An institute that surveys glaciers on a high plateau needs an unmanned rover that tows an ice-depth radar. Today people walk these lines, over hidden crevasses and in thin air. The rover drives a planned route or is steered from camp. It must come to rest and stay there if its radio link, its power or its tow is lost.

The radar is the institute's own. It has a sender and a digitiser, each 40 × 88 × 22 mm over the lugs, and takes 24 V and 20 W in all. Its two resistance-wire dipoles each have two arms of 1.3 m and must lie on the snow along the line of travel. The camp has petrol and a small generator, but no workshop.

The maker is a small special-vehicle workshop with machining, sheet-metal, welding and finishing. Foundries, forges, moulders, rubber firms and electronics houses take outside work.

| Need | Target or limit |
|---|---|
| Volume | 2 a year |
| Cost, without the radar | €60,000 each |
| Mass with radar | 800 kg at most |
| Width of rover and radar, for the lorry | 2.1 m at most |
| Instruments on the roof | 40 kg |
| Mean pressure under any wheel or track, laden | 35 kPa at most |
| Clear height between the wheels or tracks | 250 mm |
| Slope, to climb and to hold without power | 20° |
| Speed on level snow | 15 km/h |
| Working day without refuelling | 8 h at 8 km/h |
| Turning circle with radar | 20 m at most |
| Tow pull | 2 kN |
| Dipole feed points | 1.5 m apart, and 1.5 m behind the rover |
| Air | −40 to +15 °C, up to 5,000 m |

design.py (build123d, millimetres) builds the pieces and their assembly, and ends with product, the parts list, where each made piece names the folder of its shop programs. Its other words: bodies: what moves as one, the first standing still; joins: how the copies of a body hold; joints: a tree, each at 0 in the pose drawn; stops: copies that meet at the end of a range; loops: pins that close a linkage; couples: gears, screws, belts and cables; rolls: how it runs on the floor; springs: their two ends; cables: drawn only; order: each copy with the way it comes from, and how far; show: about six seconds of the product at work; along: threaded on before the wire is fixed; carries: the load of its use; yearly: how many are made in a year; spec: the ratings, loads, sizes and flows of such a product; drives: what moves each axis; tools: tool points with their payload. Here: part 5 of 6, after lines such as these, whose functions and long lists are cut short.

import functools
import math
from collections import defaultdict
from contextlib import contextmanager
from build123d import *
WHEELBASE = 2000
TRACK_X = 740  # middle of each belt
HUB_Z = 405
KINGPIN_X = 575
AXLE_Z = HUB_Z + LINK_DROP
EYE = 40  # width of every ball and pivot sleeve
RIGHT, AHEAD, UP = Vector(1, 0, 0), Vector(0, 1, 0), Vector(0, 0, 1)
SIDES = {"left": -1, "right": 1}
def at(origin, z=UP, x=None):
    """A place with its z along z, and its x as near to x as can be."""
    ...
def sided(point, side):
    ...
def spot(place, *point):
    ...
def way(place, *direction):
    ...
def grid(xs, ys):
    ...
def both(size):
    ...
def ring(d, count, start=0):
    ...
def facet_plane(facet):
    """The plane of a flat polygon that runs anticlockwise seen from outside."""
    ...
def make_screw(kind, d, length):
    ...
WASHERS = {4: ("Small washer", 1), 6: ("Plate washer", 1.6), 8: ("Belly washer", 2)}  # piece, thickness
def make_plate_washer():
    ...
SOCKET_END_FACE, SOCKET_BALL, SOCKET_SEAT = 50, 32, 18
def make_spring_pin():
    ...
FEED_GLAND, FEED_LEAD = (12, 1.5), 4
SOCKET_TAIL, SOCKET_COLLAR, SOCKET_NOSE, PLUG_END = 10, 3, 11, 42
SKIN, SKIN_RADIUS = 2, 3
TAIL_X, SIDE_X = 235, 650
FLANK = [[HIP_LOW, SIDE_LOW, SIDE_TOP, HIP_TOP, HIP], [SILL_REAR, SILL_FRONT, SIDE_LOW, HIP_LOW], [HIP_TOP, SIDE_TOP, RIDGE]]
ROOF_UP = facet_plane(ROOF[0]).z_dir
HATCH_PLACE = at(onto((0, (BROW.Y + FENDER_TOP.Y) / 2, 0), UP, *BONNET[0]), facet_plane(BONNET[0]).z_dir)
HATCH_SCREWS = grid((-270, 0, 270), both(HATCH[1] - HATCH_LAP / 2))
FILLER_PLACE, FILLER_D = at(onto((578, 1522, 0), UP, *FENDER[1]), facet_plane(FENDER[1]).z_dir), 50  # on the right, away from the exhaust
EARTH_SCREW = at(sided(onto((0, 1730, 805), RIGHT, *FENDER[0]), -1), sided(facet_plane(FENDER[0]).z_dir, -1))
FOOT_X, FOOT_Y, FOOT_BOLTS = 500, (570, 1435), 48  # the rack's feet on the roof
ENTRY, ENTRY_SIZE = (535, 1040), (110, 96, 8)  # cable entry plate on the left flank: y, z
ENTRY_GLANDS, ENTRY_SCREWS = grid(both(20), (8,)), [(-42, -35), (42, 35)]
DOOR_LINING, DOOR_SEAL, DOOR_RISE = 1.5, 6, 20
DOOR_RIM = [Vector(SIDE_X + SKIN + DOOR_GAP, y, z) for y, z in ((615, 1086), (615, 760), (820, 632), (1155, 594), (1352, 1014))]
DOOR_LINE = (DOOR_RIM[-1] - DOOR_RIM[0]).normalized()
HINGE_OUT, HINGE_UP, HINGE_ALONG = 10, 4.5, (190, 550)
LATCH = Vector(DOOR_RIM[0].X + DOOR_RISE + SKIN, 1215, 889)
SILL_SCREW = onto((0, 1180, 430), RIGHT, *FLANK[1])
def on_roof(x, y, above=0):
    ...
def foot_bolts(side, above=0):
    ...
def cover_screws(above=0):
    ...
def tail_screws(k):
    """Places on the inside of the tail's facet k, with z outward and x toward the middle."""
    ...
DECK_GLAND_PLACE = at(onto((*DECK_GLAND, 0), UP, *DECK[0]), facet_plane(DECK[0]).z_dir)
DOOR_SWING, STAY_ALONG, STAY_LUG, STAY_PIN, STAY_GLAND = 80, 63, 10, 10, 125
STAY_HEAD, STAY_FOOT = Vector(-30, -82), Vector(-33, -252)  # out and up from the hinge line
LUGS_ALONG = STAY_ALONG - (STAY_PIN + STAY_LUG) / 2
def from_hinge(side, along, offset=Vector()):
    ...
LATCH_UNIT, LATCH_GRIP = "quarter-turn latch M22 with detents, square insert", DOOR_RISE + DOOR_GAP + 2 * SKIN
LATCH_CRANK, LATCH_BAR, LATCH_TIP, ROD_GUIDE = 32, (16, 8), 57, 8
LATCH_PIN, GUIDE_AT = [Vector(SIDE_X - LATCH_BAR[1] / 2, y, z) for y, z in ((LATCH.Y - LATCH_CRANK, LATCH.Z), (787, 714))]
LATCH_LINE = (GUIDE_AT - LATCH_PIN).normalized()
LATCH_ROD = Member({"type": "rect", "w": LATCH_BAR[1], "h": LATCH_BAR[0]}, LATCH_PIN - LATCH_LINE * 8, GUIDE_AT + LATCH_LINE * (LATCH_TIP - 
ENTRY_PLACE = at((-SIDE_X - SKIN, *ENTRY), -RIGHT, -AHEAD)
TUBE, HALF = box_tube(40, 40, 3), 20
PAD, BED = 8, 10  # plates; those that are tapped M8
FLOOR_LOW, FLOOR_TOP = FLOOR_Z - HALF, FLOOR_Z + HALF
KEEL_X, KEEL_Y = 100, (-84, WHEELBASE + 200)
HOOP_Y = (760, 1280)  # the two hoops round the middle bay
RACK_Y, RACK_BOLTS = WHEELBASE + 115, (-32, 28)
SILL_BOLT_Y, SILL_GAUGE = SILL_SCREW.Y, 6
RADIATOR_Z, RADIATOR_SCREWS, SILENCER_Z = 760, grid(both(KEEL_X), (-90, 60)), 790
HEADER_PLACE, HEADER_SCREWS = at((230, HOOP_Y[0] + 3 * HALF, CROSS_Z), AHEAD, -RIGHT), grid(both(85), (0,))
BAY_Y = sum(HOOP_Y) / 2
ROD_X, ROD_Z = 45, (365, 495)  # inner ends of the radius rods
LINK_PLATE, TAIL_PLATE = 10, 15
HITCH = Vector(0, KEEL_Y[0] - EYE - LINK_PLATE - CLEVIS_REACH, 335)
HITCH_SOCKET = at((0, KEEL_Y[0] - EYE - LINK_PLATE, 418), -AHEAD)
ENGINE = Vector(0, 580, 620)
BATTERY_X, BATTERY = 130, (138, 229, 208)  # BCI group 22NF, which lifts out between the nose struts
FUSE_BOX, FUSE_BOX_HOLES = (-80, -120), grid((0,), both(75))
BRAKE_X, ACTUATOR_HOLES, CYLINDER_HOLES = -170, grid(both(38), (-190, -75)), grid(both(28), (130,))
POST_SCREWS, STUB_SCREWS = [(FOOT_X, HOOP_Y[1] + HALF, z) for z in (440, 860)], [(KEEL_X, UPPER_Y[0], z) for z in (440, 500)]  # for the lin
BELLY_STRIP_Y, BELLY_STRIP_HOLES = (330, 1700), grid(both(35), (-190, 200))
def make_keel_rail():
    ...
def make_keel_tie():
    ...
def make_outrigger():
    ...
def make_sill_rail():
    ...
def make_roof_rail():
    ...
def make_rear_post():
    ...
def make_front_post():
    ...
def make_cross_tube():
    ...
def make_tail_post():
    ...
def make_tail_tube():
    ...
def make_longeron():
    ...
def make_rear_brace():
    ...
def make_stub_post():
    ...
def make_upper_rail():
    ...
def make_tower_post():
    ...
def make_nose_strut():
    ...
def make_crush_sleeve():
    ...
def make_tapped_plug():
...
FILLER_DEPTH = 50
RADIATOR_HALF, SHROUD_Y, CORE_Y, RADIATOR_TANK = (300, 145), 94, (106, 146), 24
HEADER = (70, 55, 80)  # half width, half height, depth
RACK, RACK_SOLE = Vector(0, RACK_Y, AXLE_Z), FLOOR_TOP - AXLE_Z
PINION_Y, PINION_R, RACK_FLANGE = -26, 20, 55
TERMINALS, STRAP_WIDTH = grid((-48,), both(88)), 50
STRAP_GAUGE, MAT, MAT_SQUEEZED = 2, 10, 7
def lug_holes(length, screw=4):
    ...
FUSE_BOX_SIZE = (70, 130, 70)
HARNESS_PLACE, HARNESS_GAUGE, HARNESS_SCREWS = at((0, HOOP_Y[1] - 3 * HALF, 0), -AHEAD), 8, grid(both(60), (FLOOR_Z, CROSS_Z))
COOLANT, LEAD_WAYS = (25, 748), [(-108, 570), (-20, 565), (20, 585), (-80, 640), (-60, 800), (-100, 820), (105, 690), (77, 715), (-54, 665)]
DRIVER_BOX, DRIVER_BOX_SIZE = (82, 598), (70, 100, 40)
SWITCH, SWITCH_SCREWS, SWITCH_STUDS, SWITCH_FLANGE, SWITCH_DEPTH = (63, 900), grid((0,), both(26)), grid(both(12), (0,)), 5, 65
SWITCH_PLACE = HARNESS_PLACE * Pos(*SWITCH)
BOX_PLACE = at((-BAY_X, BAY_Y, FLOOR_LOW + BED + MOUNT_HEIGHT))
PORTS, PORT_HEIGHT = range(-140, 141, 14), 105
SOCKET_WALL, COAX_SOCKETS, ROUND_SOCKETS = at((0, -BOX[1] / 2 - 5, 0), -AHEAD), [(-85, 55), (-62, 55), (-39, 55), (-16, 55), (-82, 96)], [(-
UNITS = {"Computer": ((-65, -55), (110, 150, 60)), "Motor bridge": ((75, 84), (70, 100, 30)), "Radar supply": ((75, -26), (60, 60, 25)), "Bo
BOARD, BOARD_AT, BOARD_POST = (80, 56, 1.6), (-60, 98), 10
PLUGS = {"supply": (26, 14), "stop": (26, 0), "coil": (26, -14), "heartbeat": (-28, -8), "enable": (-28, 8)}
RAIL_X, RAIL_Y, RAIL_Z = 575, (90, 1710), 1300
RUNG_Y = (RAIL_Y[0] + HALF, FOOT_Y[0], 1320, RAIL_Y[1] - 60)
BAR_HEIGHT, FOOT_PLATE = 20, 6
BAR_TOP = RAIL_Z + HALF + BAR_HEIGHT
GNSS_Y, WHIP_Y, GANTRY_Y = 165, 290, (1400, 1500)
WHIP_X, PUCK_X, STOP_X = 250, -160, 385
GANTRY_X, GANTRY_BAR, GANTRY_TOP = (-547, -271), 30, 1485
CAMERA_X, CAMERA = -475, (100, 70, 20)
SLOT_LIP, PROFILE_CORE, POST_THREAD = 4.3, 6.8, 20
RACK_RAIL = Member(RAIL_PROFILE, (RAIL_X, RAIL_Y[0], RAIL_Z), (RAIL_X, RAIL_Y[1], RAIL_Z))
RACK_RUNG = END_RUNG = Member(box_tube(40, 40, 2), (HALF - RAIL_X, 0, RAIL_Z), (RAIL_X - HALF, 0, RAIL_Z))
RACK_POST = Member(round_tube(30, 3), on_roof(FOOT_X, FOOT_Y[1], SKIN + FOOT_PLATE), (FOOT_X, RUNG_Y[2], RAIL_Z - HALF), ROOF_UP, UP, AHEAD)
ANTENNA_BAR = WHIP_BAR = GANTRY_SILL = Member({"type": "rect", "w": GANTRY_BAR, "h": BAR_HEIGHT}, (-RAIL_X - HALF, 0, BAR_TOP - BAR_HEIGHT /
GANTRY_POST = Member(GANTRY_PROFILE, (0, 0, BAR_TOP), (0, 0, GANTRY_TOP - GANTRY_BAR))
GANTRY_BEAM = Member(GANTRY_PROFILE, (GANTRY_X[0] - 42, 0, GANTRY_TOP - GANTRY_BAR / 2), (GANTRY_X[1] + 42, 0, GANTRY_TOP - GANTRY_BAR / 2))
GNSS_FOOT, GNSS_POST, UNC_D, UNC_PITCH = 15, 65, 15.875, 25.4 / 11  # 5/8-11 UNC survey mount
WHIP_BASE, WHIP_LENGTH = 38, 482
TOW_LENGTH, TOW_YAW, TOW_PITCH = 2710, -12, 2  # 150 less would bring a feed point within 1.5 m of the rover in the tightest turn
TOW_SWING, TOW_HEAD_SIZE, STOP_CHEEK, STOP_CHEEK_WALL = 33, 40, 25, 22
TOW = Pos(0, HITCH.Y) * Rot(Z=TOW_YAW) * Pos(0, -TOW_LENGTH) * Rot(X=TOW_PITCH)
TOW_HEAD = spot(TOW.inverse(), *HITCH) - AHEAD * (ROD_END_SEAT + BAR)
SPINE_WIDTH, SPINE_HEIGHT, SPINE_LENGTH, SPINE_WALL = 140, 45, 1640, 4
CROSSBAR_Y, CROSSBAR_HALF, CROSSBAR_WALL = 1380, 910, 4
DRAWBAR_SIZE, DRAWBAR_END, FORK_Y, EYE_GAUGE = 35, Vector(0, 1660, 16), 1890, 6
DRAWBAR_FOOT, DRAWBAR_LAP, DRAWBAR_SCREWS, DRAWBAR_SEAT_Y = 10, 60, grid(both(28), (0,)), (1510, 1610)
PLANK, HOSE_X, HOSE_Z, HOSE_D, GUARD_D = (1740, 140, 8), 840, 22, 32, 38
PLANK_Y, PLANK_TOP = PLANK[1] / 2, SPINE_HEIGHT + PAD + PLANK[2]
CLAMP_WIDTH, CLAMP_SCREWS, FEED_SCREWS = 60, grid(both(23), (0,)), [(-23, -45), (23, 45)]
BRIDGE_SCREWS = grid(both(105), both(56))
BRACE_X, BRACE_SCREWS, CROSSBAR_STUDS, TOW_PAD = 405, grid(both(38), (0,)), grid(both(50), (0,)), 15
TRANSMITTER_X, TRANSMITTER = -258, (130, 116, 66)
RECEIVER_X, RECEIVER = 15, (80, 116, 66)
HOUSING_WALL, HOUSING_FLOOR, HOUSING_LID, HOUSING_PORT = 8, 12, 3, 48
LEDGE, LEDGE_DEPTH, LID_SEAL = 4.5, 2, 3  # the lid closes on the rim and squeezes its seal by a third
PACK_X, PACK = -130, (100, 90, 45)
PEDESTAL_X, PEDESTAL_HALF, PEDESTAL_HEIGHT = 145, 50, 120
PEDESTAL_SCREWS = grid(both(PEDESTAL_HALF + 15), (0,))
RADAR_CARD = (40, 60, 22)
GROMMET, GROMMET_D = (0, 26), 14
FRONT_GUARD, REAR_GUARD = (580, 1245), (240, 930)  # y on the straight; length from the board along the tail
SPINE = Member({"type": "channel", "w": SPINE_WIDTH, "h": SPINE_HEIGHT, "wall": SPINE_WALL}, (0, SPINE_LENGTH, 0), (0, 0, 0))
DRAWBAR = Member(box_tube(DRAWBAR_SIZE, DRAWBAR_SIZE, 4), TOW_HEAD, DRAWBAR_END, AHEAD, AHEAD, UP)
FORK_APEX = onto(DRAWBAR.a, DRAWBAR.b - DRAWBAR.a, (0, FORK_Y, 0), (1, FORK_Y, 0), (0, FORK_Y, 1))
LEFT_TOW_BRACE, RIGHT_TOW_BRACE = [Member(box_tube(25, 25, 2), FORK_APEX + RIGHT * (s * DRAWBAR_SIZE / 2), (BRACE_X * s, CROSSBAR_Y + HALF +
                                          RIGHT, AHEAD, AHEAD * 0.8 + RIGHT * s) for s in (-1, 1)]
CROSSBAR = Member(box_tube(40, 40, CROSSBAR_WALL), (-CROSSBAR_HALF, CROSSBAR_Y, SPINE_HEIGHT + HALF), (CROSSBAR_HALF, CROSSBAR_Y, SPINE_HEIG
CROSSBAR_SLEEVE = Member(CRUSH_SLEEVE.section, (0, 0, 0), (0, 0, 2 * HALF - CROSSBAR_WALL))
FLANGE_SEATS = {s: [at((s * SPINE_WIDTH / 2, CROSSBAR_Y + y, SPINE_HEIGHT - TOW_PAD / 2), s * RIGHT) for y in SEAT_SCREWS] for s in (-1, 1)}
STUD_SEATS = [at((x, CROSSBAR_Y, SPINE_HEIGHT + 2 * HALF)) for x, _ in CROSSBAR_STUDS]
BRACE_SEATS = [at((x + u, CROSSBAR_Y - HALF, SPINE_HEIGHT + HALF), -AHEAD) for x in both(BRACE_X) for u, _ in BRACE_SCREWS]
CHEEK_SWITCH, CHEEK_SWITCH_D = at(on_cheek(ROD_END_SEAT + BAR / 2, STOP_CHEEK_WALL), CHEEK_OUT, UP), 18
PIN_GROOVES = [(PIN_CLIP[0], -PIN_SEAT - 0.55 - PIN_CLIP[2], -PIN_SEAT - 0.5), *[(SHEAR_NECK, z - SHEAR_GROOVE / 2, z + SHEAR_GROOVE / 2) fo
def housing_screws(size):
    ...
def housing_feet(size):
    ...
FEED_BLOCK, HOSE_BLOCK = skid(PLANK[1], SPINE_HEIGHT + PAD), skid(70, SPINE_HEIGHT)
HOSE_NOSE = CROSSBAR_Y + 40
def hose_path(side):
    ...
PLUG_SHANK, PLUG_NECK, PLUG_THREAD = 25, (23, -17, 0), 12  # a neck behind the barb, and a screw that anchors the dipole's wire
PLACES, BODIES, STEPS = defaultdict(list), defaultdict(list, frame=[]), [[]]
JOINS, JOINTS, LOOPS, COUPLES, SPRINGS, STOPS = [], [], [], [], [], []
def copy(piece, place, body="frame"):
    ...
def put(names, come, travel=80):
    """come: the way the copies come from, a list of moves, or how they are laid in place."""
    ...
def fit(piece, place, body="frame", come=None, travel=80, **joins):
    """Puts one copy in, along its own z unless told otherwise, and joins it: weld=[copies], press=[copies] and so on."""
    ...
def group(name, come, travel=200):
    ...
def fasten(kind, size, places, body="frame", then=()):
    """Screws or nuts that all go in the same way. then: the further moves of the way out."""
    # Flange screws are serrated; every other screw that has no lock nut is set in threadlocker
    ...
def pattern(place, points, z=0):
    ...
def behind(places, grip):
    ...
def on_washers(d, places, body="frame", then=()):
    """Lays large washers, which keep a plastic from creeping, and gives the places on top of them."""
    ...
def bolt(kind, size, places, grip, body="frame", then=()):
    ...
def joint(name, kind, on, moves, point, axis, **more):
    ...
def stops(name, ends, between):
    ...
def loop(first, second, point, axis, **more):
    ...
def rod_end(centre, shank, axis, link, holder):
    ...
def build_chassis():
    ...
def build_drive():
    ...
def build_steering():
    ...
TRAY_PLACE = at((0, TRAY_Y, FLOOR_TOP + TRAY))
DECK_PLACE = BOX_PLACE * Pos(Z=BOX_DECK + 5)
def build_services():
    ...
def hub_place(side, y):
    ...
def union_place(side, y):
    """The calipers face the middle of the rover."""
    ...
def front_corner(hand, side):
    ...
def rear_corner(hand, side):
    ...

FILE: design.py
def pitch_rod(corner, side, y, track):
    holder, rod, trunnion, toward, hub = f"{corner} carrier", f"{corner} pitch rod", f"{corner} trunnion", track.toward, hub_place(side, y)
    ball, out, along = spot(hub, *ANCHOR, WEB[1] + SOCKET_SEAT), side * RIGHT, toward * AHEAD
    centre, spans, travel, buffers = ball + along * TRUNNION_X, {-1: spring_span(PITCH_SPRING), 1: track.span}, TRUNNION_X + track.span, {}
    bar, far_sleeve, far_spring = [f"Long {piece.lower()}" if track is REAR_TRACK else piece for piece in ("Pitch rod", "Stop sleeve", "Pitch spring")]
    with group(rod, out, 100):
        put([copy("Socket end", at(ball, out, along), rod), copy("Socket end ball", at(ball, out), holder)], UP)
        stem = fit(bar, at(ball + along * PITCH_ROD_START, along), rod)
        fasten("Thin nut", "M16", [at(ball + along * SOCKET_END_FACE, along)], rod, [along * travel])
        fit("Stop sleeve", at(centre - along * spans[-1], along), rod, travel=travel)
        for end, coil_spring in ((-1, "Pitch spring"), (1, far_spring)):
            buffers[end] = fit("Pitch buffer", at(centre + along * end * (TRUNNION / 2 + PITCH_STROKE), along * end), rod, along, travel, press=[stem])
            seats = [centre + along * end * d for d in (TRUNNION / 2, spans[end] - SLEEVE_FLANGE)]
            spring = fit(coil_spring, at(seats[0], along * end), rod, along, travel)
            SPRINGS.append({"copy": spring, "from": [trunnion, seats[0]], "to": [rod, seats[1]]})
            if end < 0:
                slider = fit("Trunnion", at(centre, out, along), trunnion, along, travel)
        fit(far_sleeve, at(centre + along * spans[1], -along), rod, along, travel)
        fasten("Lock nut", "M16", [at(centre + along * spans[1], along)], rod)
    fasten("Flange nut", "M16", behind(pattern(hub, [ANCHOR], WEB[0]), 0), holder)
    for end, buffer in buffers.items():
        stops(f"{corner} pitch", [end * toward * TRACK_PITCH], [slider, buffer])
    joint(rod, "hinge", holder, rod, ball, RIGHT)
    joint(trunnion, "slide", rod, trunnion, centre, along)
    loop(trunnion, f"{corner} track", centre + out * (TRUNNION_FACE + PLATE / 2), RIGHT)
    return at(centre + out * (TRUNNION_FACE + PIVOT_LENGTH), out)


def track_unit(corner, side, y, end, track):
    hub, out, body, turning = hub_place(side, y), side * RIGHT, f"{corner} track", f"{corner} sprocket"
    place = at((side * TRACK_X, y, HUB_Z), track.toward * RIGHT, track.toward * AHEAD)
    fit("Brake union", union_place(side, y), f"{corner} carrier", -out, 70)
    pin = pitch_rod(corner, side, y, track)
    axle = fit("Main axle", hub, turning)
    fasten("Bolt", "M10x25", pattern(hub, LUGS, AXLE_FLANGE), turning)
    fit("Sprocket spider", hub * Pos(Z=SPROCKET_Z - SPIDER), turning, travel=110)
    fasten("Cap screw", "M10x25", pattern(hub, SPIDER_SCREWS, SPROCKET_Z), turning)
    sprocket = fit("Sprocket", hub * Pos(Z=SPROCKET_Z), turning, travel=100)
    heads = pattern(hub, SPROCKET_SCREWS, SPROCKET_Z + DRIVER_LENGTH + DRIVER_FLANGE)
    put([copy("Drive sleeve", seat, turning) for seat in behind(heads, DRIVER_FLANGE)], out, 100)
    fasten("Bolt", "M10x45", heads, turning)
    joint(f"{corner} pitch", "hinge", f"{corner} carrier", body, spot(hub, 0, 0, HOUSING_Z + HOUSING_LENGTH / 2), RIGHT, range=both(TRACK_PITCH), holds_by="load")
    stations, wheels = [("Idler", track.near), *[("Road wheel", p) for p in track.road], ("Idler", track.far)], []
    with group(f"{corner} track frame", out, 250):
        fit(f"{end} inner plate", Pos(out * (PLATE / 2 - PLATE_FACE)) * place, body)
        put([copy("Wheel axle", place * Pos(*p), body) for _, p in stations], out)
        jack = place * Pos(track.far[0] - JACK_REACH, track.far[1])
        with group(f"{corner} tensioner", out, 80):
            fit("Jack plate", jack * Rot(Y=90), body)
            fasten("Nut", "M10", [at(spot(jack, -JACK_PLATE / 2, 0), way(jack, -1, 0))], body)
            fasten("Bolt", f"M10x{JACK_SCREW}", [at(spot(jack, JACK_REACH - AXLE_D / 2 - JACK_SCREW, 0), way(jack, -1, 0))], body)
        fit(f"{end} outer plate", Pos(out * (PLATE_FACE - PLATE / 2)) * place, body, out)
        for face in (out, -out):
            seats = [at(spot(place, *p) + face * PLATE_FACE, face) for _, p in stations]
            for (piece, _), seat in zip(stations, seats):
                name = f"{corner} wheel {len(wheels) + 1}"
                with group(name, face, 40):
                    centre = fit("Wheel hub", seat * Pos(Z=WHEEL_GAP), name)
                    outer, _ = put([copy("Wheel bearing outer", seat * Pos(Z=INSERT_COLLAR), name), copy("Wheel bearing inner", seat, body)], -face, 45)
                    fit("Wheel circlip", seat * Pos(Z=INSERT_COLLAR) * Rot(X=180), name, travel=45)
                    tyre = fit(piece, seat * Pos(Z=WHEEL_GAP), name, press=[centre])
                    fit("Hub circlip", seat * Pos(Z=WHEEL_GAP + WHEEL_WIDTH), name, travel=20)
                JOINS.append([outer, centre, "press"])
                joint(name, "hinge", body, name, spot(seat, 0, 0, INSERT_COLLAR + INSERT_RING / 2), -RIGHT)
                wheels.append((name, tyre))
            fasten("Flange screw", "M10x25", [seat * Pos(Z=WHEEL_INSERT[2]) for seat in seats], body)
    with group(f"{corner} main bearing", out, 60):
        housing, seat = fit("Bearing housing", hub * Pos(Z=HOUSING_Z), body), hub * Pos(Z=HOUSING_Z + HOUSING_LIP)
        outer, inner = put([copy("Hub bearing outer", seat, body), copy("Hub bearing inner", seat, turning)], out, 45)
    JOINS.extend([[outer, housing, "press"], [inner, axle, "press"]])
    face = hub * Pos(Z=HOUSING_Z + HOUSING_LENGTH)
    fit("Axle washer", face, turning)
    fasten("Bolt", "M16x40", [face * Pos(Z=AXLE_WASHER)], turning)
    fit("Bearing cap", face, body)
    fasten("Cap screw", "M6x45", pattern(face, CAP_SCREWS, CAP_FLANGE), body)
    fit("Trunnion washer", pin, f"{corner} trunnion", [out * 14, (track.toward * AHEAD + UP) * 300])
    fasten("Bolt", "M12x25", [pin * Pos(Z=PIVOT_WASHER)], f"{corner} trunnion", [out * 100])
    belt = fit(f"{end} belt", place, body, "wound")  # endless: slid on from the side with the far idler right back, and it runs round the frame
    COUPLES.extend({"follows": name, "drive": turning, "between": [tyre, sprocket], "belt": belt} for name, tyre in wheels)


def cheek_place(side):
    return at(HITCH, side * UP, side * RIGHT)


def build_hitch_plate():
    place = at((0, KEEL_Y[0] - EYE, 0), -AHEAD)
    with group("hitch plate", -AHEAD, 80):
        plate = fit("Link plate", place)
        fit("Clevis", at(HITCH, -AHEAD, UP), weld=[plate])
        for side in (-1, 1):
            fit("Hitch cheek", cheek_place(side), come=-AHEAD, weld=[plate])
        for side in (-1, 1):
            fit("Hitch sensor", cheek_place(side) * CHEEK_SWITCH, travel=30)
        fit("Round socket", HITCH_SOCKET)
    fasten("Bolt", "M12x65", pattern(place, grid(both(ROD_X), ROD_Z), LINK_PLATE))


def build_belly():
    for piece, y, holes in (("Belly plate", BAY_Y, BELLY_PLATE_HOLES), *[("Belly strip", y, BELLY_STRIP_HOLES) for y in BELLY_STRIP_Y]):
        place = at((0, y, FLOOR_LOW), -UP, -RIGHT)
        fit(piece, place)
        fasten("Button screw", "M8x16", on_washers(8, pattern(place, holes, BELLY - BELLY_RECESS)))


def build_liners():
    for hand, side in SIDES.items():
        fit(f"{hand.title()} liner", Pos(), come=[UP * 130, side * RIGHT * 900])
        for screws, out in ((POST_SCREWS, AHEAD), (STUB_SCREWS, -AHEAD)):
            fasten("Button screw", "M6x10", [at(sided(p, side) + out * SKIN, out) for p in screws], then=[UP * 190, side * RIGHT * 900])


def build_door(hand, side, flank_copy):
    name, out, up = f"{hand} door", side * RIGHT, RIGHT.cross(DOOR_LINE)
    fit("Flank lug", at(from_hinge(side, LUGS_ALONG, STAY_FOOT), DOOR_LINE, out), come=from_inside(side), weld=[flank_copy])
    with group(name, out, 80):
        leaf = fit(f"{hand.title()} door", Pos(), name)
        fit("Door lug", at(from_hinge(side, LUGS_ALONG, STAY_HEAD), DOOR_LINE, out), name, -out, weld=[leaf])
        fit("Rod guide", at(sided(GUIDE_AT, side), LATCH_LINE, out), name, -out, weld=[leaf])
        fit("Door lining", at((side * (DOOR_RIM[0].X - DOOR_LINING / 2), 0, 0), RIGHT), name, -out, weld=[leaf])
        for pin in [from_hinge(side, d) for d in HINGE_ALONG]:
            pair = put([copy("Hinge foot", at(pin, DOOR_LINE, out)), copy("Hinge knuckle", at(pin, side * DOOR_LINE, out), name)], up, 30)
            JOINS.extend([[pair[0], flank_copy, "weld"], [pair[1], leaf, "weld"]])


def build_stay(hand, side):
    name, tube, rod = f"{hand} door", f"{hand} stay", f"{hand} stay rod"
    head, foot = [from_hinge(side, STAY_ALONG, end) for end in (STAY_HEAD, STAY_FOOT)]
    down = (foot - head).normalized()
    pair = put([copy("Stay tube", at(head, down, DOOR_LINE), tube), copy("Stay rod", at(foot, -down, DOOR_LINE), rod)], from_inside(side))
    put([copy("Shoulder screw", at(end + DOOR_LINE * (STAY_PIN / 2), DOOR_LINE), body) for end, body in ((head, name), (foot, "frame"))], [DOOR_LINE * 25, *from_inside(side)])
    joint(name, "hinge", "frame", name, from_hinge(side, HINGE_ALONG[0]), -side * DOOR_LINE, range=(0, DOOR_SWING), after={f"{hand} latch": 90}, holds_by=pair)
    joint(tube, "hinge", name, tube, head, DOOR_LINE)
    joint(rod, "slide", tube, rod, head + down * STAY_GLAND, down)
    loop(rod, "frame", foot, DOOR_LINE)
    stops(name, [DOOR_SWING], pair)


def from_inside(side):
    return [-side * RIGHT * 200, -UP * 800]


def build_latch(hand, side):
    name, latch, place = f"{hand} door", f"{hand} latch", at(sided(LATCH, side), side * RIGHT)
    rod, pin = f"{hand} latch rod", sided(LATCH_PIN, side)
    fit("Latch rod", LATCH_ROD.place(side), rod, [-LATCH_LINE * (LATCH_TIP + ROD_GUIDE), *from_inside(side)])
    pair = put([copy("Latch body", place, name), copy("Latch spindle", place, latch)], side * RIGHT)
    fit("Panel nut", behind([place], SKIN)[0], name, from_inside(side))
    cam = behind([place], LATCH_GRIP)[0]
    fit("Latch cam", cam, latch, from_inside(side))
    fasten("Button screw", "M5x10", [cam * Pos(Z=4)], latch, from_inside(side))
    fit("Shoulder screw", at(pin - side * RIGHT * (LATCH_BAR[1] / 2 + STAY_PIN), -side * RIGHT), rod, from_inside(side))
    joint(latch, "hinge", name, latch, place.position, -RIGHT, range=(0, 90), holds_by=pair)
    joint(rod, "hinge", latch, rod, pin - side * RIGHT * (LATCH_BAR[1] + STAY_PIN) / 2, RIGHT)
    loop(rod, name, sided(GUIDE_AT, side), RIGHT, type="slot", along=LATCH_LINE)


def build_shell():
    with group("shell", UP, 900):  # TIG corner welds, dressed before painting
        roof = fit("Roof", Pos())
        deck, bonnet = fit("Deck", Pos(), come=-AHEAD, weld=[roof]), fit("Bonnet", Pos(), come=AHEAD, weld=[roof])
        flanks = {}
        for hand, side in SIDES.items():
            out, word = side * RIGHT, hand.title()
            nose = fit(f"{word} fender", Pos(), come=out + AHEAD - UP, weld=[bonnet, roof])
            flanks[side] = fit(f"{word} flank", Pos(), come=out - AHEAD - UP, weld=[roof, nose])
            hip = fit(f"{word} quarter", Pos(), come=out - AHEAD, weld=[flanks[side], deck])
            fit(f"{word} arch", Pos(), come=-UP, weld=[flanks[side], hip])
            rear = fit(f"{word} wing", Pos(), come=-AHEAD, weld=[hip, deck])
            for k in (0, 1):
                fit("Tail tab", tail_screws(k)[side > 0], come=-out, weld=[rear])
            build_door(hand, side, flanks[side])
        for hand, side in SIDES.items():
            fit("Door seal", at((side * (SIDE_X + SKIN + DOOR_SEAL / 2), 0, 0), RIGHT), come=-UP, travel=520, glue=[flanks[side]])
            build_stay(hand, side)
            build_latch(hand, side)
        for point in cover_screws():
            fit("Clinch nut", at(point, -ROOF_UP), travel=10, press=[roof])
        for place in behind(pattern(HATCH_PLACE, HATCH_SCREWS), 0):
            fit("Clinch nut", place, travel=10, press=[bonnet])
        fit("Fuel filler", FILLER_PLACE * Pos(Z=SKIN))
        fit("Filler nut", behind([FILLER_PLACE], 0)[0], come=[way(FILLER_PLACE, 0, 0, -60), *from_inside(1)])
        bolt("Button screw", "M6x12", [EARTH_SCREW * Pos(Z=SKIN)], SKIN, then=from_inside(-1))
        for place in behind(pattern(ENTRY_PLACE, ENTRY_SCREWS), SKIN):
            fit("Clinch nut", place, come=from_inside(-1), press=[flanks[-1]])
        fit("Entry plate", ENTRY_PLACE)
        fasten("Button screw", "M6x16", on_washers(6, pattern(ENTRY_PLACE, ENTRY_SCREWS, ENTRY_SIZE[2])))
        put([copy("Large gland", place) for place in pattern(ENTRY_PLACE, ENTRY_GLANDS, ENTRY_SIZE[2])], -RIGHT, 20)
        fit("Gland", DECK_GLAND_PLACE * Pos(Z=SKIN))
        fit("Gland nut", behind([DECK_GLAND_PLACE], 0)[0], travel=20)
    for hand, side in SIDES.items():
        normal, by_roof = sided(facet_plane(FLANK[1]).z_dir, side), [UP * 400, -side * RIGHT * 400, UP * 600]
        fit(f"{hand.title()} sill bracket", Pos(), come=by_roof)
        bolt("Bolt", "M8x60", [at((side * FOOT_X, SILL_BOLT_Y, FLOOR_LOW), -UP)], 2 * HALF + SILL_GAUGE, then=by_roof)
        fasten("Button screw", "M6x10", [at(sided(SILL_SCREW, side) + normal * SKIN, normal)])


def close_shell():
    fit("Top cover", Pos())
    fasten("Button screw", "M6x10", [at(point, ROOF_UP) for point in cover_screws(2 * SKIN)])
    fit("Bonnet hatch", HATCH_PLACE * Pos(Z=SKIN))
    fasten("Button screw", "M6x10", pattern(HATCH_PLACE, HATCH_SCREWS, 2 * SKIN))
    with group("tail", -AHEAD, 150):
        panel = fit("Tail panel", Pos())
        for side in (-1, 1):
            fit("Tail cheek", at((side * (TAIL_X - SKIN / 2), 0, 0), RIGHT), come=side * RIGHT, weld=[panel])
    upper = tail_screws(0)
    fit("Sign plate", at((upper[0].position + upper[1].position) / 2, way(upper[0], 0, 0, 1)) * Pos(Z=SKIN))
    fasten("Button screw", "M6x12", [place * Pos(Z=2 * SKIN) for place in upper])
    fasten("Button screw", "M6x10", [place * Pos(Z=SKIN) for place in tail_screws(1)])

def build_rack():
    with group("rack frame", UP):
        rails = [fit("Rack rail", RACK_RAIL.place())]
        rungs = [fit(piece, Pos(0, y) * Rot(Z=turn) * RACK_RUNG.place(), come=-RIGHT, weld=rails)
                 for piece, turn, y in zip(("End rung", "Rack rung", "Rack rung", "End rung"), (0, 0, 0, 180), RUNG_Y)]
        rails.append(fit("Rack rail", RACK_RAIL.place(-1), come=-RIGHT, weld=rungs))
        for side in (-1, 1):
            legs = [fit("Rack fork", at((side * FOOT_X, FOOT_Y[0], RAIL_Z - HALF), -AHEAD), come=-UP, weld=[rungs[1]]), fit("Rack post", RACK_POST.place(side), come=-UP, weld=[rungs[2]])]
            for leg, y in zip(legs, FOOT_Y):
                fit("Rack foot", at(on_roof(side * FOOT_X, y, SKIN), ROOF_UP), come=-UP, weld=[leg])
        equip_rack()
        for rail, side in zip(rails, (1, -1)):
            for end, out in ((RACK_RAIL.a, -AHEAD), (RACK_RAIL.b, AHEAD)):
                fit("Rail cap", at(sided(end, side), out), press=[rail])
    for side in (-1, 1):
        bolt("Bolt", "M8x60", [at(point, -ROOF_UP) for point in foot_bolts(side, -2 * HALF)], 2 * HALF + SKIN + FOOT_PLATE, then=[side * RIGHT * 300])


def equip_rack():
    for point, out in ((Vector(-STOP_X, RUNG_Y[0], RAIL_Z), -AHEAD), (Vector(STOP_X, RUNG_Y[3], RAIL_Z), AHEAD)):
        fit("Stop button", at(point + out * HALF, out))
        fit("Fixing ring", at(point + out * (HALF - END_RUNG.section["wall"]), -out), travel=60)
    for piece, y in (("Whip bar", WHIP_Y), ("Antenna bar", GNSS_Y), *[("Gantry sill", y) for y in GANTRY_Y]):
        seats = [at((x, y, BAR_TOP)) for x in both(RAIL_X)]
        put([copy("Slot nut", seat * Pos(Z=-BAR_HEIGHT - SLOT_LIP)) for seat in seats], AHEAD if y in GANTRY_Y else -AHEAD, 330)
        fit(piece, WHIP_BAR.place(1, y), come=UP)
        if y != GNSS_Y:
            fasten("Cap screw", "M8x30", seats)
            continue
        for part, z in (("Antenna stud", GNSS_FOOT + 14), ("Antenna foot", 0), ("Antenna post", GNSS_FOOT), ("Satellite antenna", GNSS_FOOT + GNSS_POST)):
            put([copy(part, seat * Pos(Z=z)) for seat in seats], UP)
    put([copy(piece, at((x, WHIP_Y, BAR_TOP))) for piece, x in (("Whip base", -WHIP_X), ("Whip base", WHIP_X), ("Puck antenna", PUCK_X))], UP)
    fasten("Cap screw", "M8x30", [at((x, WHIP_Y, BAR_TOP - BAR_HEIGHT), -UP) for x in (*both(WHIP_X), PUCK_X)])
    put([copy("Whip", at((x, WHIP_Y, BAR_TOP + WHIP_BASE))) for x in both(WHIP_X)], UP)
    camera = at((CAMERA_X, sum(GANTRY_Y) / 2, GANTRY_TOP + 5))
    with group("gantry", UP):
        plate = fit("Camera plate", camera * Pos(Z=-5))
        beams = [fit("Gantry beam", GANTRY_BEAM.place(1, y), come=-UP, weld=[plate]) for y in GANTRY_Y]
        for beam, y, out in zip(beams, GANTRY_Y, (-1, 1)):
            for x, inward in zip(GANTRY_X, (1, -1)):
                post = fit("Gantry post", Pos(x, y) * GANTRY_POST.place(), come=-UP, weld=[beam])
                fit("Gantry gusset", at((x + inward * GANTRY_BAR / 2, y + out * (GANTRY_BAR + 3) / 2, GANTRY_TOP - GANTRY_BAR), inward * AHEAD, inward * RIGHT), come=out * AHEAD, weld=[beam, post])
        for beam, y in zip(beams, GANTRY_Y):
            for end, out in ((GANTRY_BEAM.a, -RIGHT), (GANTRY_BEAM.b, RIGHT)):
                fit("Beam cap", at(end + AHEAD * y, out), press=[beam])
        fit("Camera", camera)
        fasten("Cap screw", "M4x8", pattern(camera, lug_holes(CAMERA[1]), 4))
    fasten("Cap screw", "M8x35", [at((x, y, BAR_TOP - BAR_HEIGHT), -UP) for x, y in grid(GANTRY_X, GANTRY_Y)])


PLANK_PLACE = TOW * Pos(0, PLANK_Y, PLANK_TOP)
DRAWBAR_UP = DRAWBAR.across
CABLE_EYE_PLACE = TOW * at(FORK_APEX + DRAWBAR_UP * (DRAWBAR_SIZE / 2), RIGHT.cross(DRAWBAR_UP))


def build_radar():
    for word, card, x, size, rear_gland in (("Transmitter", "Pulser", TRANSMITTER_X, TRANSMITTER, "Gland"), ("Receiver", "Digitiser", RECEIVER_X, RECEIVER, "Large gland")):
        place = PLANK_PLACE * Pos(x, 0)
        fit(f"{word} housing", place, "tow")
        fasten("Cap screw", "M4x16", on_washers(4, behind(pattern(place, housing_feet(size)), PLANK[2]), "tow"), "tow")
        fit(card, place * Pos(Z=HOUSING_FLOOR), "tow")
        fasten("Cap screw", "M4x10", pattern(place, lug_holes(RADAR_CARD[1]), HOUSING_FLOOR + 4), "tow")
        for end, piece in ((-1, rear_gland), (1, "Gland")):
            fit(piece, place * at((0, end * size[1] / 2, HOUSING_PORT), end * AHEAD), "tow", travel=20)
        fit(f"{word} seal", place * Pos(Z=size[2] - LEDGE_DEPTH), "tow")
        fit(f"{word} lid", place * Pos(Z=size[2]), "tow")
        fasten("Cap screw", "M4x10", pattern(place, housing_screws(size), size[2] + HOUSING_LID), "tow")
    pack, pedestal = PLANK_PLACE * Pos(PACK_X, 0), PLANK_PLACE * Pos(PEDESTAL_X, 0)
    fit("Radar battery", pack, "tow")
    fasten("Cap screw", "M4x12", pattern(pack, lug_holes(PACK[1]), 4), "tow")
    with group("dome", way(TOW, 0, 0, 1)):
        fit("Pedestal", pedestal, "tow")
        fit("Dome antenna", pedestal * Pos(Z=PEDESTAL_HEIGHT + SKIN), "tow")
        fasten("Button screw", "M8x12", behind([pedestal], -PEDESTAL_HEIGHT), "tow")
    fasten("Button screw", "M6x20", pattern(pedestal, PEDESTAL_SCREWS, SKIN), "tow")
    fasten("Lock nut", "M6", on_washers(6, behind(pattern(pedestal, PEDESTAL_SCREWS), PLANK[2]), "tow"), "tow")


def build_tow():
    up, ahead = way(TOW, 0, 0, 1), way(TOW, 0, 1, 0)
    with group("towed frame", -AHEAD, 100):
        spine = fit("Spine", TOW * SPINE.place(), "tow")
        fit("Spine bridge", TOW * Pos(0, PLANK_Y, SPINE_HEIGHT), "tow", weld=[spine])
        rear_seat, front_seat = [TOW * Pos(0, y, SPINE_WALL + TOW_PAD) for y in DRAWBAR_SEAT_Y]
        for seat in (rear_seat, front_seat):
            fit("Drawbar seat", seat, "tow", weld=[spine])
        fit("Crossbar seat", TOW * Pos(0, CROSSBAR_Y, SPINE_HEIGHT), "tow")
        for seats in FLANGE_SEATS.values():
            fasten("Button screw", "M6x16", [TOW * seat for seat in seats], "tow")
        with group("fork", up):
            foot = fit("Drawbar foot", TOW * Pos(0, DRAWBAR_END.Y, SPINE_WALL + TOW_PAD), "tow")
            drawbar = fit("Drawbar", TOW * DRAWBAR.place(), "tow", ahead, weld=[foot])
            for piece, brace in (("Left tow brace", LEFT_TOW_BRACE), ("Right tow brace", RIGHT_TOW_BRACE)):
                fit("Brace foot", TOW * at(brace.b, AHEAD), "tow", -ahead, weld=[fit(piece, TOW * brace.place(), "tow", up, weld=[drawbar])])
            fit("Cable eye", CABLE_EYE_PLACE, "tow", up, weld=[drawbar])
            fit("Tow head", TOW * at(TOW_HEAD, AHEAD), "tow", weld=[drawbar])
        fasten("Cap screw", "M8x25", on_washers(8, pattern(rear_seat, DRAWBAR_SCREWS, DRAWBAR_FOOT), "tow"), "tow")
        fit("Crossbar", TOW * CROSSBAR.place(), "tow", up)
        on_top, at_back = [[TOW * seat for seat in seats] for seats in (STUD_SEATS, BRACE_SEATS)]
        for seat in on_top + at_back:
            fit("Crossbar sleeve", seat * Pos(Z=-CROSSBAR_SLEEVE.length), "tow")
        studs = [seat * Pos(Z=-2 * HALF - TOW_PAD) for seat in on_top] + pattern(front_seat, DRAWBAR_SCREWS, 1 - TOW_PAD)
        put([copy("Crossbar stud", stud, "tow") for stud in studs], up)
        fasten("Lock nut", "M8", on_washers(8, on_top + pattern(front_seat, DRAWBAR_SCREWS, DRAWBAR_FOOT), "tow", [up * 40]), "tow", [up * 40])
        fasten("Bolt", "M8x55", on_washers(8, at_back, "tow"), "tow")
        fit("Grommet", CABLE_EYE_PLACE * Pos(*GROMMET), "tow", travel=20)
        rod_end(HITCH, -ahead, UP, "tow", "frame")
        with group("radar", up):
            fit("Radar board", PLANK_PLACE * Pos(Z=-PLANK[2]), "tow")
            build_radar()
        bolt("Cap screw", "M6x30", on_washers(6, pattern(PLANK_PLACE, BRIDGE_SCREWS), "tow"), WASHERS[6][1] + PLANK[2] + PAD, "tow")
        for hand, side in SIDES.items():
            front, middle = TOW * Pos(side * HOSE_X, CROSSBAR_Y), TOW * Pos(side * HOSE_X, PLANK_Y)
            blocks = [fit("Hose block", front * HOSE_BLOCK.place(), "tow", ahead), fit("Feed block", middle * FEED_BLOCK.place(), "tow", ahead, 160)]
            fit("Feed gland", middle * Pos(Z=PLANK_TOP - PLANK[2]), "tow", travel=20)
            fasten("Cap screw", "M6x20", pattern(front, CLAMP_SCREWS, SPINE_HEIGHT + CROSSBAR_WALL), "tow", [up * 50])
            fasten("Button screw", "M6x25", on_washers(6, pattern(middle, FEED_SCREWS, PLANK_TOP), "tow"), "tow")
            clips = [fit("Hose clip", middle * at((0, end * PLANK_Y, HOSE_Z), end * AHEAD, -end * RIGHT), "tow") for end in (-1, 1)]
            hose, path = fit(f"{hand.title()} antenna hose", TOW, "tow", "threaded", press=blocks), hose_path(side)
            JOINS.extend([clip, hose, "clamp"] for clip in clips)
            fit("Front guard", TOW * at((side * HOSE_X, FRONT_GUARD[0], HOSE_Z), AHEAD), "tow", "wound", press=[hose])
            fit(f"{hand.title()} tail guard", TOW, "tow", "wound", press=[hose])
            for end, place in (("front", TOW * at(path @ 0, -(path % 0))), ("rear", TOW * at(path @ 1, path % 1))):
                with group(f"{end} {hand} plug", way(place, 0, 0, 1), 80):
                    fit("Hose plug", place, "tow", press=[hose])
                    fasten("Cap screw", "M4x10", behind([place], PLUG_SHANK), "tow")
    fit("Shear pin", at(HITCH), travel=60)
    fit("Pin clip", at(HITCH + UP * PIN_GROOVES[0][1], UP, AHEAD), come=-AHEAD, travel=20)
    fit("Breakaway plug", HITCH_SOCKET)
    swing = [end - TOW_YAW for end in both(TOW_SWING)]
    joint("hitch", "ball", "frame", "tow", HITCH, UP, range={"turn": swing, "tilt": both(25), "lean": both(25)})
    for k, end in enumerate(swing, 1):
        stops("hitch.turn", [end], ["Tow head-1", f"Hitch cheek-{k}"])


FRONT_TRAVEL, REAR_TRAVEL, TRACK_PITCH = (-11, 16), (-6, 9), 15  # degrees: 80 of droop and 120 of bump

build_chassis()
build_drive()
build_steering()
for hand_and_side in SIDES.items():
    front_corner(*hand_and_side)
    rear_corner(*hand_and_side)
build_hitch_plate()
build_services()
build_liners()
build_belly()
build_shell()
close_shell()
build_rack()
build_tow()

LINKED = ["rear axle", "steering", *[f"{end} {hand} suspension{part}" for end, part in (("front", ""), ("rear", ".turn")) for hand in SIDES]]
for entry in JOINTS:
    others = [name for name in LINKED if name.removesuffix(".turn") != entry["name"].replace("upper wishbone", "suspension")]
    if others != LINKED:
        entry["after"] = dict.fromkeys(others, 0)


# ---------------------------------------------------------------- Cables and hoses

CABLES = []
SHEATH, LIVE = "black rubber", "#c0281e rubber"
STRANDS = [Vector(x, y, x * y) * 3 for x, y in grid(both(1), both(1))]  # four leads side by side


def lead(d, *route, finish=SHEATH, body="frame", beside=Vector()):
    """A cable round the corners of its route. A body's name makes the next corner a slack loop over to that body."""
    points, bodies = [], []
    for item in route:
        if isinstance(item, str):
            body = item
        else:
            points.append(Vector(item) + beside - UP * (0 if points else beside.Z))
            bodies.append(body)
    runs = [b - a for a, b in zip(points, points[1:])]
    room = [run.length * (0.9 if k in (0, len(runs) - 1) else 0.48) for k, run in enumerate(runs)]
    ways = [run.normalized() for run in runs]
    through = [[bodies[0], points[0], ways[0]]]
    for k, corner in enumerate(points[1:-1]):
        bend = 6 * d * math.tan(math.radians(ways[k].get_angle(ways[k + 1]) / 2))
        reach = min(room[k], room[k + 1], bend if bodies[k] == bodies[k + 1] else math.inf)
        through += [[bodies[k], corner - ways[k] * reach, ways[k]], [bodies[k + 1], corner + ways[k + 1] * reach, ways[k + 1]]]
    CABLES.append({"d": d, "finish": finish, "through": through + [[body, points[-1], ways[-1]]]})


def socket(unit, x=0, y=0):
    """A point on top of a unit in the control box, from the unit's middle."""
    (u, v), top = (BOARD_AT, BOARD_POST + BOARD[2]) if unit == "Stop board" else (UNITS[unit][0], UNITS[unit][1][2])
    return spot(DECK_PLACE, u + x, v + y, top)


def from_box(unit, port, lane, x=0):
    """From a unit's socket through a port of the control box to a lane of the middle bay."""
    start, mouth = socket(unit, x), spot(BOX_PLACE, 0, PORTS[port], PORT_HEIGHT)
    return [(start.X, mouth.Y, start.Z), (start.X, mouth.Y, mouth.Z), Vector(lane, mouth.Y, mouth.Z)]


def square(route, *moves):
    """Carries a route on by moves along the axes, each to a coordinate: ("y", 700)."""
    route = list(route)
    for axis, value in moves:
        route.append(Vector(*[value if name == axis else old for name, old in zip("xyz", route[-1])]))
    return route


def down_onto(end, z):
    return [(end.X, end.Y, z), end]


def fuse(x, y):
    return spot(TRAY_PLACE, FUSE_BOX[0] + x, FUSE_BOX[1] + y, FUSE_BOX_SIZE[2])


def from_driver(x, z):
    return [spot(HARNESS_PLACE, x, z, HARNESS_GAUGE + DRIVER_BOX_SIZE[2])]


def to_sensor(y, place):
    """Where the lead enters a gear sensor on the axle at y."""
    return spot(Pos(0, y, AXLE_Z) * place, *SENSOR_OUTLET)


def at_wall(point, out):
    """A point in line with a socket of the control box."""
    return spot(BOX_PLACE * SOCKET_WALL, *point, out)


def wire_control_box():
    for start, end, z in ((socket("Computer", -25, 60), socket("Stop board", *PLUGS["heartbeat"]), 530), (socket("Stop board", *PLUGS["enable"]), socket("Motor bridge", -25, 35), 530),
                          (socket("Computer", -45, 45), socket("Motor bridge", -25, -27), 538), (socket("Computer", -45, 5), socket("Radar supply", -20, 5), 530)):
        lead(4, *down_onto(start, z)[::-1], *down_onto(end, z))
    back = socket("Computer", 0, -UNITS["Computer"][1][1] / 2)
    for point in COAX_SOCKETS + ROUND_SOCKETS[:1]:
        tail = at_wall(point, -SOCKET_TAIL)
        lead(4, *square([tail], *([("y", back.Y)] if tail.Z < back.Z else [("y", back.Y + 11), ("z", back.Z)])))
    stop, tail = socket("Stop board", *PLUGS["stop"]), at_wall(ROUND_SOCKETS[1], -SOCKET_TAIL)
    lead(5, *square([stop], ("z", tail.Z), ("x", tail.X), ("y", tail.Y)))


def wire_supply():
    plus, minus = [spot(TRAY_PLACE, BATTERY_X + x, y, MAT_SQUEEZED + BATTERY[2] + 18) for x, y in TERMINALS]
    switched, fed = [spot(SWITCH_PLACE, *p, -SWITCH_DEPTH) for p in SWITCH_STUDS]
    lead(10, fed, *down_onto(plus + RIGHT * 5, fed.Z), finish=LIVE)
    lead(10, switched, switched + AHEAD * 70, *down_onto(fuse(20, 30), fed.Z), finish=LIVE)
    lead(8, *square([plus - RIGHT * 5], ("z", 715), ("y", 770), ("z", 650), ("y", ENGINE.Y + 118)), finish=LIVE)  # alternator
    lead(10, *down_onto(minus - RIGHT * 5, 680)[::-1], *down_onto(fuse(20, 52), 680))
    lead(10, *square([minus + RIGHT * 5], ("z", 690)), *square([(105, 1530, 690)], ("y", 800), ("z", 600), ("y", ENGINE.Y + 118)))
    lead(4, *[spot(EARTH_SCREW, 0, 0, z) for z in (-10, -150)], *down_onto(fuse(-20, 52), 850))  # earths the shell and the fuel filler
    lead(10, *square([fuse(20, 10)], ("z", 800), ("y", 800), ("x", 230), ("y", ENGINE.Y - 112)), ENGINE + (230, -112, 110), ENGINE + (150, -112, 110), finish=LIVE)
    lead(7, *square([fuse(0, 10)], ("z", 640), ("y", ENGINE.Y + 118)))
    for d, unit, port, x, y, z, start in ((8, "Motor bridge", 14, 2, -45, 600, 20), (8, "Motor bridge", 13, 14, -45, 600, 20), (7, "Computer", 11, 26, -25, 600, 0),
                                          (5, "Stop board", 16, -10, -45, 600, PLUGS["coil"][0]), (5, "Stop board", 18, -22, -45, 600, PLUGS["supply"][0]),
                                          (6, "Box heater", 3, -22, -25, 613, 0), (6, "Radar supply", 8, -10, -25, 613, 0)):
        lead(d, *square(from_box(unit, port, fuse(x, y).X, start), ("z", z)), *down_onto(fuse(x, y), z))
    lead(8, *square([fuse(0, 50)], ("z", RADIATOR_Z + 15), ("y", 1850), ("x", 0), ("y", WHEELBASE + HALF + SHROUD_Y)))
    lead(8, *square(from_driver(60, 605), ("y", 1110), ("z", 665), ("x", fuse(26, 0).X)), *down_onto(fuse(26, -8), 665))
    pump = spot(TANK_PLACE, -60, -60, TANK[2] + 20)
    lead(6, *square([fuse(-20, 30)], ("z", 820), ("y", pump.Y + 25)), *down_onto(pump + AHEAD * 25, 820))
    lead(12, *square([pump - AHEAD * 15], ("z", ENGINE.Z + PORT_Z), ("y", ENGINE.Y + 50), ("x", 135)))  # fuel


def lay_hoses():
    filler, neck = FILLER_PLACE * Pos(Z=SKIN), TANK_PLACE * Location(TANK_NECK)
    lead(45, *[spot(filler, 0, 0, -z) for z in (FILLER_DEPTH, 155)], *[spot(neck, 0, 0, z) for z in (305, NECK_LENGTH)])  # filler
    lead(10, *square([spot(TANK_PLACE, *TANK_VENT, TANK[2] + 20)], ("z", 935), ("y", 1560)), *[spot(filler, 0, y, -27) for y in (80, 19)])  # tank vent
    back, low, high = WHEELBASE + HALF + SHROUD_Y, *[RADIATOR_Z + z for z in both(RADIATOR_HALF[1] - RADIATOR_TANK / 2)]
    for s in (-1, 1):
        lead(25, *[sided(p, s) for p in (*[(COOLANT[0], y, COOLANT[1]) for y in (ENGINE.Y + 78, 1550)], (195, 1830, 705), (205, 1970, low), (205, back, low))])  # coolant
    width, height, depth = HEADER
    lead(16, *square([spot(HEADER_PLACE, 45, -height, depth / 2)], ("z", 752), ("x", 60), ("y", ENGINE.Y + 78)))  # to the pump's inlet
    lead(8, *square([spot(HEADER_PLACE, width, 38, depth / 2)], ("x", 80), ("y", ENGINE.Y), ("z", ENGINE.Z + 352)))  # bleeds the head
    lead(8, *square([spot(HEADER_PLACE, 40, 38, depth)], ("y", 1320)), (135, 1450, 1000), (135, 2030, 915), (135, back - 30, high), (135, back, high))  # bleeds the radiator


def wire_drives():
    lead(6, *square(from_box("Computer", 2, -60, 35), ("z", 600), ("y", ENGINE.Y + 118)))
    lead(5, *square(from_box("Computer", 9, 80), ("z", 600)), *from_driver(80, 600))
    lead(6, *square(from_driver(52, 560), ("y", 1130), ("z", 418), ("y", PARKING_Y + PARKING_LENGTH)))
    lead(7, *square(from_driver(103, 560), ("y", 1130), ("z", 434), ("y", 310), ("z", INPUT.Z), ("y", 260)))
    lead(6, *square(from_driver(75, 560), ("y", 1110), ("z", 505), ("x", 33), ("y", WHEELBASE - 120)))
    for side, z in ((1, 422), (-1, 416)):
        head, corner = [spot(cheek_place(side) * CHEEK_SWITCH, 0, 0, out) for out in (8, 30)]
        along_keel = square(from_driver(112, 575 + 5 * side), ("y", 1110 - 5 * side), ("z", z), ("y", 420)) + [(112, 340, z - 12), (112, 40, z - 12), (130, -20, z - 12)]
        turns = [("y", corner.Y), ("x", corner.X)] if side > 0 else [("y", -112), ("x", corner.X), ("y", corner.Y)]
        lead(4, *square(along_keel, *turns), corner, head)
    lead(10, *square(from_box("Motor bridge", 15, 8, 20), ("y", 1600)), (8, 1750, 572), (8, RACK_Y + PINION_Y - 200, 572))
    lead(5, *square(from_box("Computer", 10, -20), ("z", 565), ("y", 1700), ("z", 648)), *down_onto(RACK + (0, PINION_Y - 14, RACK_FLANGE + 100), 648))
    lead(7, *square(from_box("Motor bridge", 19, -108, 20), ("z", 570), ("y", 1250)), *down_onto(spot(TRAY_PLACE, BRAKE_X, -190, 110), 570))
    lead(4, *square([fuse(-26, -5)], ("z", 545), ("x", BRAKE_X + 16)), *down_onto(spot(TRAY_PLACE, BRAKE_X + 16, -190, 110), 545))  # the brake actuator's clutch
    lead(4, *square(from_driver(52, 585), ("y", 1140), ("x", 20), ("y", RACK_Y + PINION_Y - 200)))  # the steering motor's brake
    for x, end in ((90, to_sensor(0, RANGE_SENSOR)), (84, to_sensor(0, LOCK_SENSOR))):
        lead(4, *square(from_driver(x, 560), ("y", 1130), ("z", 434), ("y", end.Y), ("x", end.X)), end)
    end = to_sensor(WHEELBASE, FRONT_DRIVE_SENSOR)
    lead(4, *square(from_driver(64, 560), ("y", 1150), ("z", 494), ("x", 36), ("y", 1690)), (end.X, 1740, end.Z), end)


def to_caliper(side, y):
    return [spot(union_place(side, y), 0, 0, UNION_HEAD[0] - back) for back in (35, 0)]


def wire_corners(hand, side):
    """A speed sensor lead and a brake hose to each hub. In front they bow out between the wishbones, with slack for full lock."""
    def on_arm(along, out, up):
        return sided(ARM_HEAD + ARM_LINE * along + ARM_ACROSS * out + UP * up, side)

    def handed(*points):
        return [sided(p, side) for p in points]

    front, rear, right = f"front {hand} carrier", f"rear {hand} carrier", side > 0
    sensor_x = KINGPIN_X + WEB[0] - 6
    y, z = REAR_SENSOR[0], HUB_Z + REAR_SENSOR[1]
    lead(5, *square(from_box("Computer", 4 if right else 1, side * 95, 35), ("z", 404), ("y", HOOP_Y[0] + 12), ("x", side * 345)), rear, on_arm(-50, -10, 110), on_arm(60, -10, 34),
         on_arm(380, -10, 34), on_arm(450, -50, 30), *handed((470, 100, 350), (545, y, z), (sensor_x, y, z)))
    y, z = WHEELBASE + FRONT_SENSOR[0], HUB_Z + FRONT_SENSOR[1]
    lead(5, *square(from_box("Computer", 5 if right else 6, side * 68), ("z", 410), ("x", side * 36), ("y", 1790)), *handed((95, 1930, 415), (95, y - 20, 415)),
         front, *handed((350, 2240, 410), (560, y, z), (sensor_x, y, z)))
    outlets = [spot(TRAY_PLACE, BRAKE_X + 7 * side, y, 52) for y in (95, 125)]
    lead(6, *square(outlets[:1], ("z", 545), ("y", 1710) if right else ("y", 1580), ("x", side * 240), ("z", 408), ("y", 1270), ("x", side * 470), ("y", 800)),
         *handed((400, 775, 408)), rear, on_arm(-50, 15, 110), on_arm(60, 10, 35), on_arm(380, 10, 35), *handed((570, 190, 430), (565, 125, 445)), *to_caliper(side, 0))
    lead(6, *square(outlets[1:], ("z", 517 if right else 525), ("y", 1765), ("x", side * 60), ("y", 1850)), *handed((110, 1900, 500)), front,
         *handed((350, 1750, 420)), *to_caliper(side, WHEELBASE))


def wire_rack():
    def through_flank(point, gland, strand, *onward):
        """From a plug at the control box, in a bundle through a gland and onward."""
        mouth = spot(ENTRY_PLACE, *ENTRY_GLANDS[gland], 72)
        bundle = square([(-300, 700 + 20 * gland, 760)], ("z", mouth.Z + 20 * gland), ("y", mouth.Y)) + [(-420, mouth.Y, mouth.Z)] * gland + [mouth, *onward]
        return [at_wall(point, PLUG_END), at_wall(point, PLUG_END + 35 + 25 * gland), *[Vector(p) + strand for p in bundle]]

    to_rack, lane = [(-680, 505, 1140), (-590, 460, 1197), (-520, 340, 1225), (-480, 320, BAR_TOP - 10)], BAR_TOP - 10
    for k, s in enumerate((-1, 1)):
        under = Vector(s * (RAIL_X - 32), GNSS_Y, BAR_TOP + GNSS_FOOT + GNSS_POST + 6)
        lead(4, *through_flank(COAX_SOCKETS[k], 1, STRANDS[k], *to_rack, (s * 340, 320, lane), (s * 340, 320, BAR_TOP + 30), (s * 340, 200, BAR_TOP + 9)), *down_onto(under, under.Z - 35))
        whip = through_flank(COAX_SOCKETS[k + 2], 1, STRANDS[k + 2], *to_rack)
        lead(4, *square(whip, ("x", s * WHIP_X), ("y", WHIP_Y + 70), ("z", BAR_TOP + WHIP_BASE + 10), ("y", WHIP_Y + 10)))
    lead(4, *through_flank(COAX_SOCKETS[4], 0, STRANDS[0], (-680, 590, 1150)), (-570, 500, 1200), (PUCK_X, 400, 1200), (PUCK_X, 400, BAR_TOP + 6), (PUCK_X, WHIP_Y + 38, BAR_TOP + 6))
    lead(6, *through_flank(ROUND_SOCKETS[0], 0, STRANDS[0] * -0.7, (-680, 590, 1150)), (-610, 800, 1260), (-RAIL_X, 1000, 1270), (-RAIL_X, 1200, 1215), (-545, 1365, 1260),
         *square([(-545, 1365, GANTRY_TOP + 12)], ("x", CAMERA_X - 25), ("y", sum(GANTRY_Y) / 2 - CAMERA[1] / 2)))
    button, slot = Vector(-STOP_X, RUNG_Y[0] + 30, RAIL_Z), 12 - RAIL_X
    lead(5, *square([at_wall(ROUND_SOCKETS[1], PLUG_END)], ("y", 730), ("x", -250), ("z", 1080), ("y", 400)), *[spot(DECK_GLAND_PLACE, 0, 0, z) for z in (-80, 55)],
         button + (-4, 35, -45), button + (-4, 35, 0), button - RIGHT * 4)
    lead(5, *square([button + RIGHT * 4], ("y", 230), ("x", slot), ("y", 1570), ("x", STOP_X), ("y", RUNG_Y[3] - 30)))


def wire_radar():
    def on_board(*points):
        return [spot(PLANK_PLACE, *p) for p in points]

    def from_card(x, end):
        return on_board((x, end * 12, HOUSING_FLOOR + RADAR_CARD[2]), (x, end * 32, HOUSING_PORT), (x, end * 105, HOUSING_PORT))

    down = (DRAWBAR.b - DRAWBAR.a).normalized()
    lying, threaded = [DRAWBAR_UP * (DRAWBAR_SIZE / 2 + over) for over in (5, GROMMET[1])]
    along_tow = [DRAWBAR.a + down * 120 + lying, FORK_APEX - down * 140 + lying, *[FORK_APEX + down * d + threaded for d in both(30)],
                 DRAWBAR.b + lying, (0, DRAWBAR_SEAT_Y[0] - 30, 35), (RECEIVER_X, CROSSBAR_Y + 30, 8), (RECEIVER_X, 330, 8)]
    tail = spot(HITCH_SOCKET, 0, 0, -SOCKET_TAIL)
    lead(7, *square(from_box("Radar supply", 7, 127), ("z", tail.Z), ("y", 160)), *square([(142, 80, tail.Z)], ("y", tail.Y + 26), ("x", 0)), tail)
    lead(7, *[spot(HITCH_SOCKET, 0, 0, out) for out in (PLUG_END, PLUG_END + 25)], "tow", (0, -320, 440), *[spot(TOW, *p) for p in along_tow], *from_card(RECEIVER_X, 1)[::-1])
    for strand, route in zip(ring(7, 4), ([*on_board((RECEIVER_X - 50, -135, -20), (TRANSMITTER_X + 50, -135, 10)), *from_card(TRANSMITTER_X, -1)[::-1]],
                                            on_board((PACK_X + 30, -105, 25), (PACK_X + 30, -PACK[1] / 2, 25)),
                                            on_board((80, -150, -20), (PEDESTAL_X, -80, 10), (PEDESTAL_X, -70, PEDESTAL_HEIGHT + 10), (PEDESTAL_X, -27, PEDESTAL_HEIGHT + 10)))):
        lead(4, *from_card(RECEIVER_X, -1), *route, body="tow", beside=way(TOW, strand[0], 0, strand[1]))
    feeds = {-1: from_card(TRANSMITTER_X, 1) + on_board((-370, 90, 85), (-390, 0, 4), (110 - HOSE_X, 0, 4), (45 - HOSE_X, 0, 32), (-HOSE_X, 0, 32)),
             1: [p - UP * 3 * (k > 0) for k, p in enumerate(from_card(RECEIVER_X, -1))] + on_board((260, -62, 4), (HOSE_X - 260, 0, 4), (HOSE_X - 120, 0, 90), (HOSE_X, 0, 90))}
    for side, feed in feeds.items():
        path, anchor = hose_path(side), PLUG_SHANK + 5
        fork, hole = [spot(TOW, side * HOSE_X, PLANK_Y, HOSE_Z + z) for z in (HOSE_D / 2, 0)]
        tail = [path @ (d / path.length) for d in (*range(HOSE_NOSE, int(path.length) - 2 * anchor, 60), path.length - anchor)]
        lead(FEED_LEAD, *feed, fork, body="tow")
        for end, arm in ((1, [path @ (anchor / path.length)]), (-1, tail)):  # the two arms of a dipole: resistance wire, each ending open at its anchor
            lead(2, fork, hole, *[spot(TOW, *p) for p in arm], body="tow", beside=way(TOW, end, end, 0))


wire_control_box()
wire_supply()
lay_hoses()
wire_drives()
for hand_and_side in SIDES.items():
    wire_corners(*hand_and_side)
wire_rack()
wire_radar()


def copies(piece, shape):
    return [place * shape for place in PLACES[piece]]


if __name__ == "__main__":
    assembly = Compound(children=[
        *copies("Keel rail", make_keel_rail()),  # Keel rail
        *copies("Keel tie", make_keel_tie()),  # Keel tie
        *copies("Transaxle cradle", make_transaxle_cradle()),  # Transaxle cradle
        *copies("Differential cradle", make_differential_cradle()),  # Differential cradle
        *copies("Service tray", make_service_tray()),  # Service tray
        *copies("Engine bed", make_engine_bed()),  # Engine bed
        *copies("Outrigger", make_outrigger()),  # Outrigger
        *copies("Sill rail", make_sill_rail()),  # Sill rail
        *copies("Crush sleeve", make_crush_sleeve()),  # Crush sleeve
        *copies("Bearer", make_bearer()),  # Bearer
        *copies("Rear post", make_rear_post()),  # Rear post
        *copies("Front post", make_front_post()),  # Front post
        *copies("Tail post", make_tail_post()),  # Tail post
        *copies("Stub post", make_stub_post()),  # Stub post
        *copies("Upper rail", make_upper_rail()),  # Upper rail
        *copies("Tower post", make_tower_post()),  # Tower post
        *copies("Tapped plug", make_tapped_plug()),  # Tapped plug
        *copies("Tail plate", make_tail_plate()),  # Tail plate
        *copies("Cross tube", make_cross_tube()),  # Cross tube
        *copies("Tail tube", make_tail_tube()),  # Tail tube
        *copies("Roof rail", make_roof_rail()),  # Roof rail
        *copies("Longeron", make_longeron()),  # Longeron
        *copies("Nose strut", make_nose_strut()),  # Nose strut
        *copies("Clevis", make_clevis()),  # Clevis
        *copies("Rear brace", make_rear_brace()),  # Rear brace
        *copies("Transaxle", make_transaxle()),  # Transaxle

        *copies("Transaxle output", make_transaxle_output()),  # Transaxle output
        *copies("Transaxle pinion", make_transaxle_pinion()),  # Transaxle pinion
        *copies("Transaxle input", make_transaxle_input()),  # Transaxle input
        *copies("Parking brake", make_parking_brake()),  # Parking brake
        *copies("Parking brake rotor", make_parking_brake_rotor()),  # Parking brake rotor
        *copies("Cap screw M8x90", make_screw("Cap screw", 8, 90)),  # Cap screw M8x90
        *copies("Gear sensor", make_gear_sensor()),  # Gear sensor
        *copies("Cap screw M8x20", make_screw("Cap screw", 8, 20)),  # Cap screw M8x20
        *copies("Guard clamp", make_guard_clamp()),  # Guard clamp
        *copies("Shaft guard", make_shaft_guard()),  # Shaft guard
        *copies("Cardan shaft", make_cardan_shaft()),  # Cardan shaft
        *copies("Cardan slide", make_cardan_slide()),  # Cardan slide
        *copies("Differential", make_differential()),  # Differential
        *copies("Differential output", make_differential_output()),  # Differential output
        *copies("Differential pinion", make_differential_pinion()),  # Differential pinion
        *copies("Spring pin", make_spring_pin()),  # Spring pin
        *copies("Engine mount", make_engine_mount()),  # Engine mount
        *copies("Engine", make_engine()),  # Engine
        *copies("Crankshaft", make_crankshaft()),  # Crankshaft
        *copies("Flange screw M10x25", make_screw("Flange screw", 10, 25)),  # Flange screw M10x25
        *copies("Engine link", make_engine_link()),  # Engine link
        *copies("Flange screw M10x50", make_screw("Flange screw", 10, 50)),  # Flange screw M10x50
        *copies("Variator back", make_variator_back()),  # Variator back
        *copies("Button screw M6x12", make_screw("Button screw", 6, 12)),  # Button screw M6x12
        *copies("Drive pulley", make_drive_pulley()),  # Drive pulley
        *copies("Driven pulley", make_driven_pulley()),  # Driven pulley
        *copies("Variator belt", make_variator_belt()),  # Variator belt
        *copies("Variator cover", make_variator_cover()),  # Variator cover
        *copies("Plate washer", make_plate_washer()),  # Plate washer
        *copies("Button screw M6x16", make_screw("Button screw", 6, 16)),  # Button screw M6x16
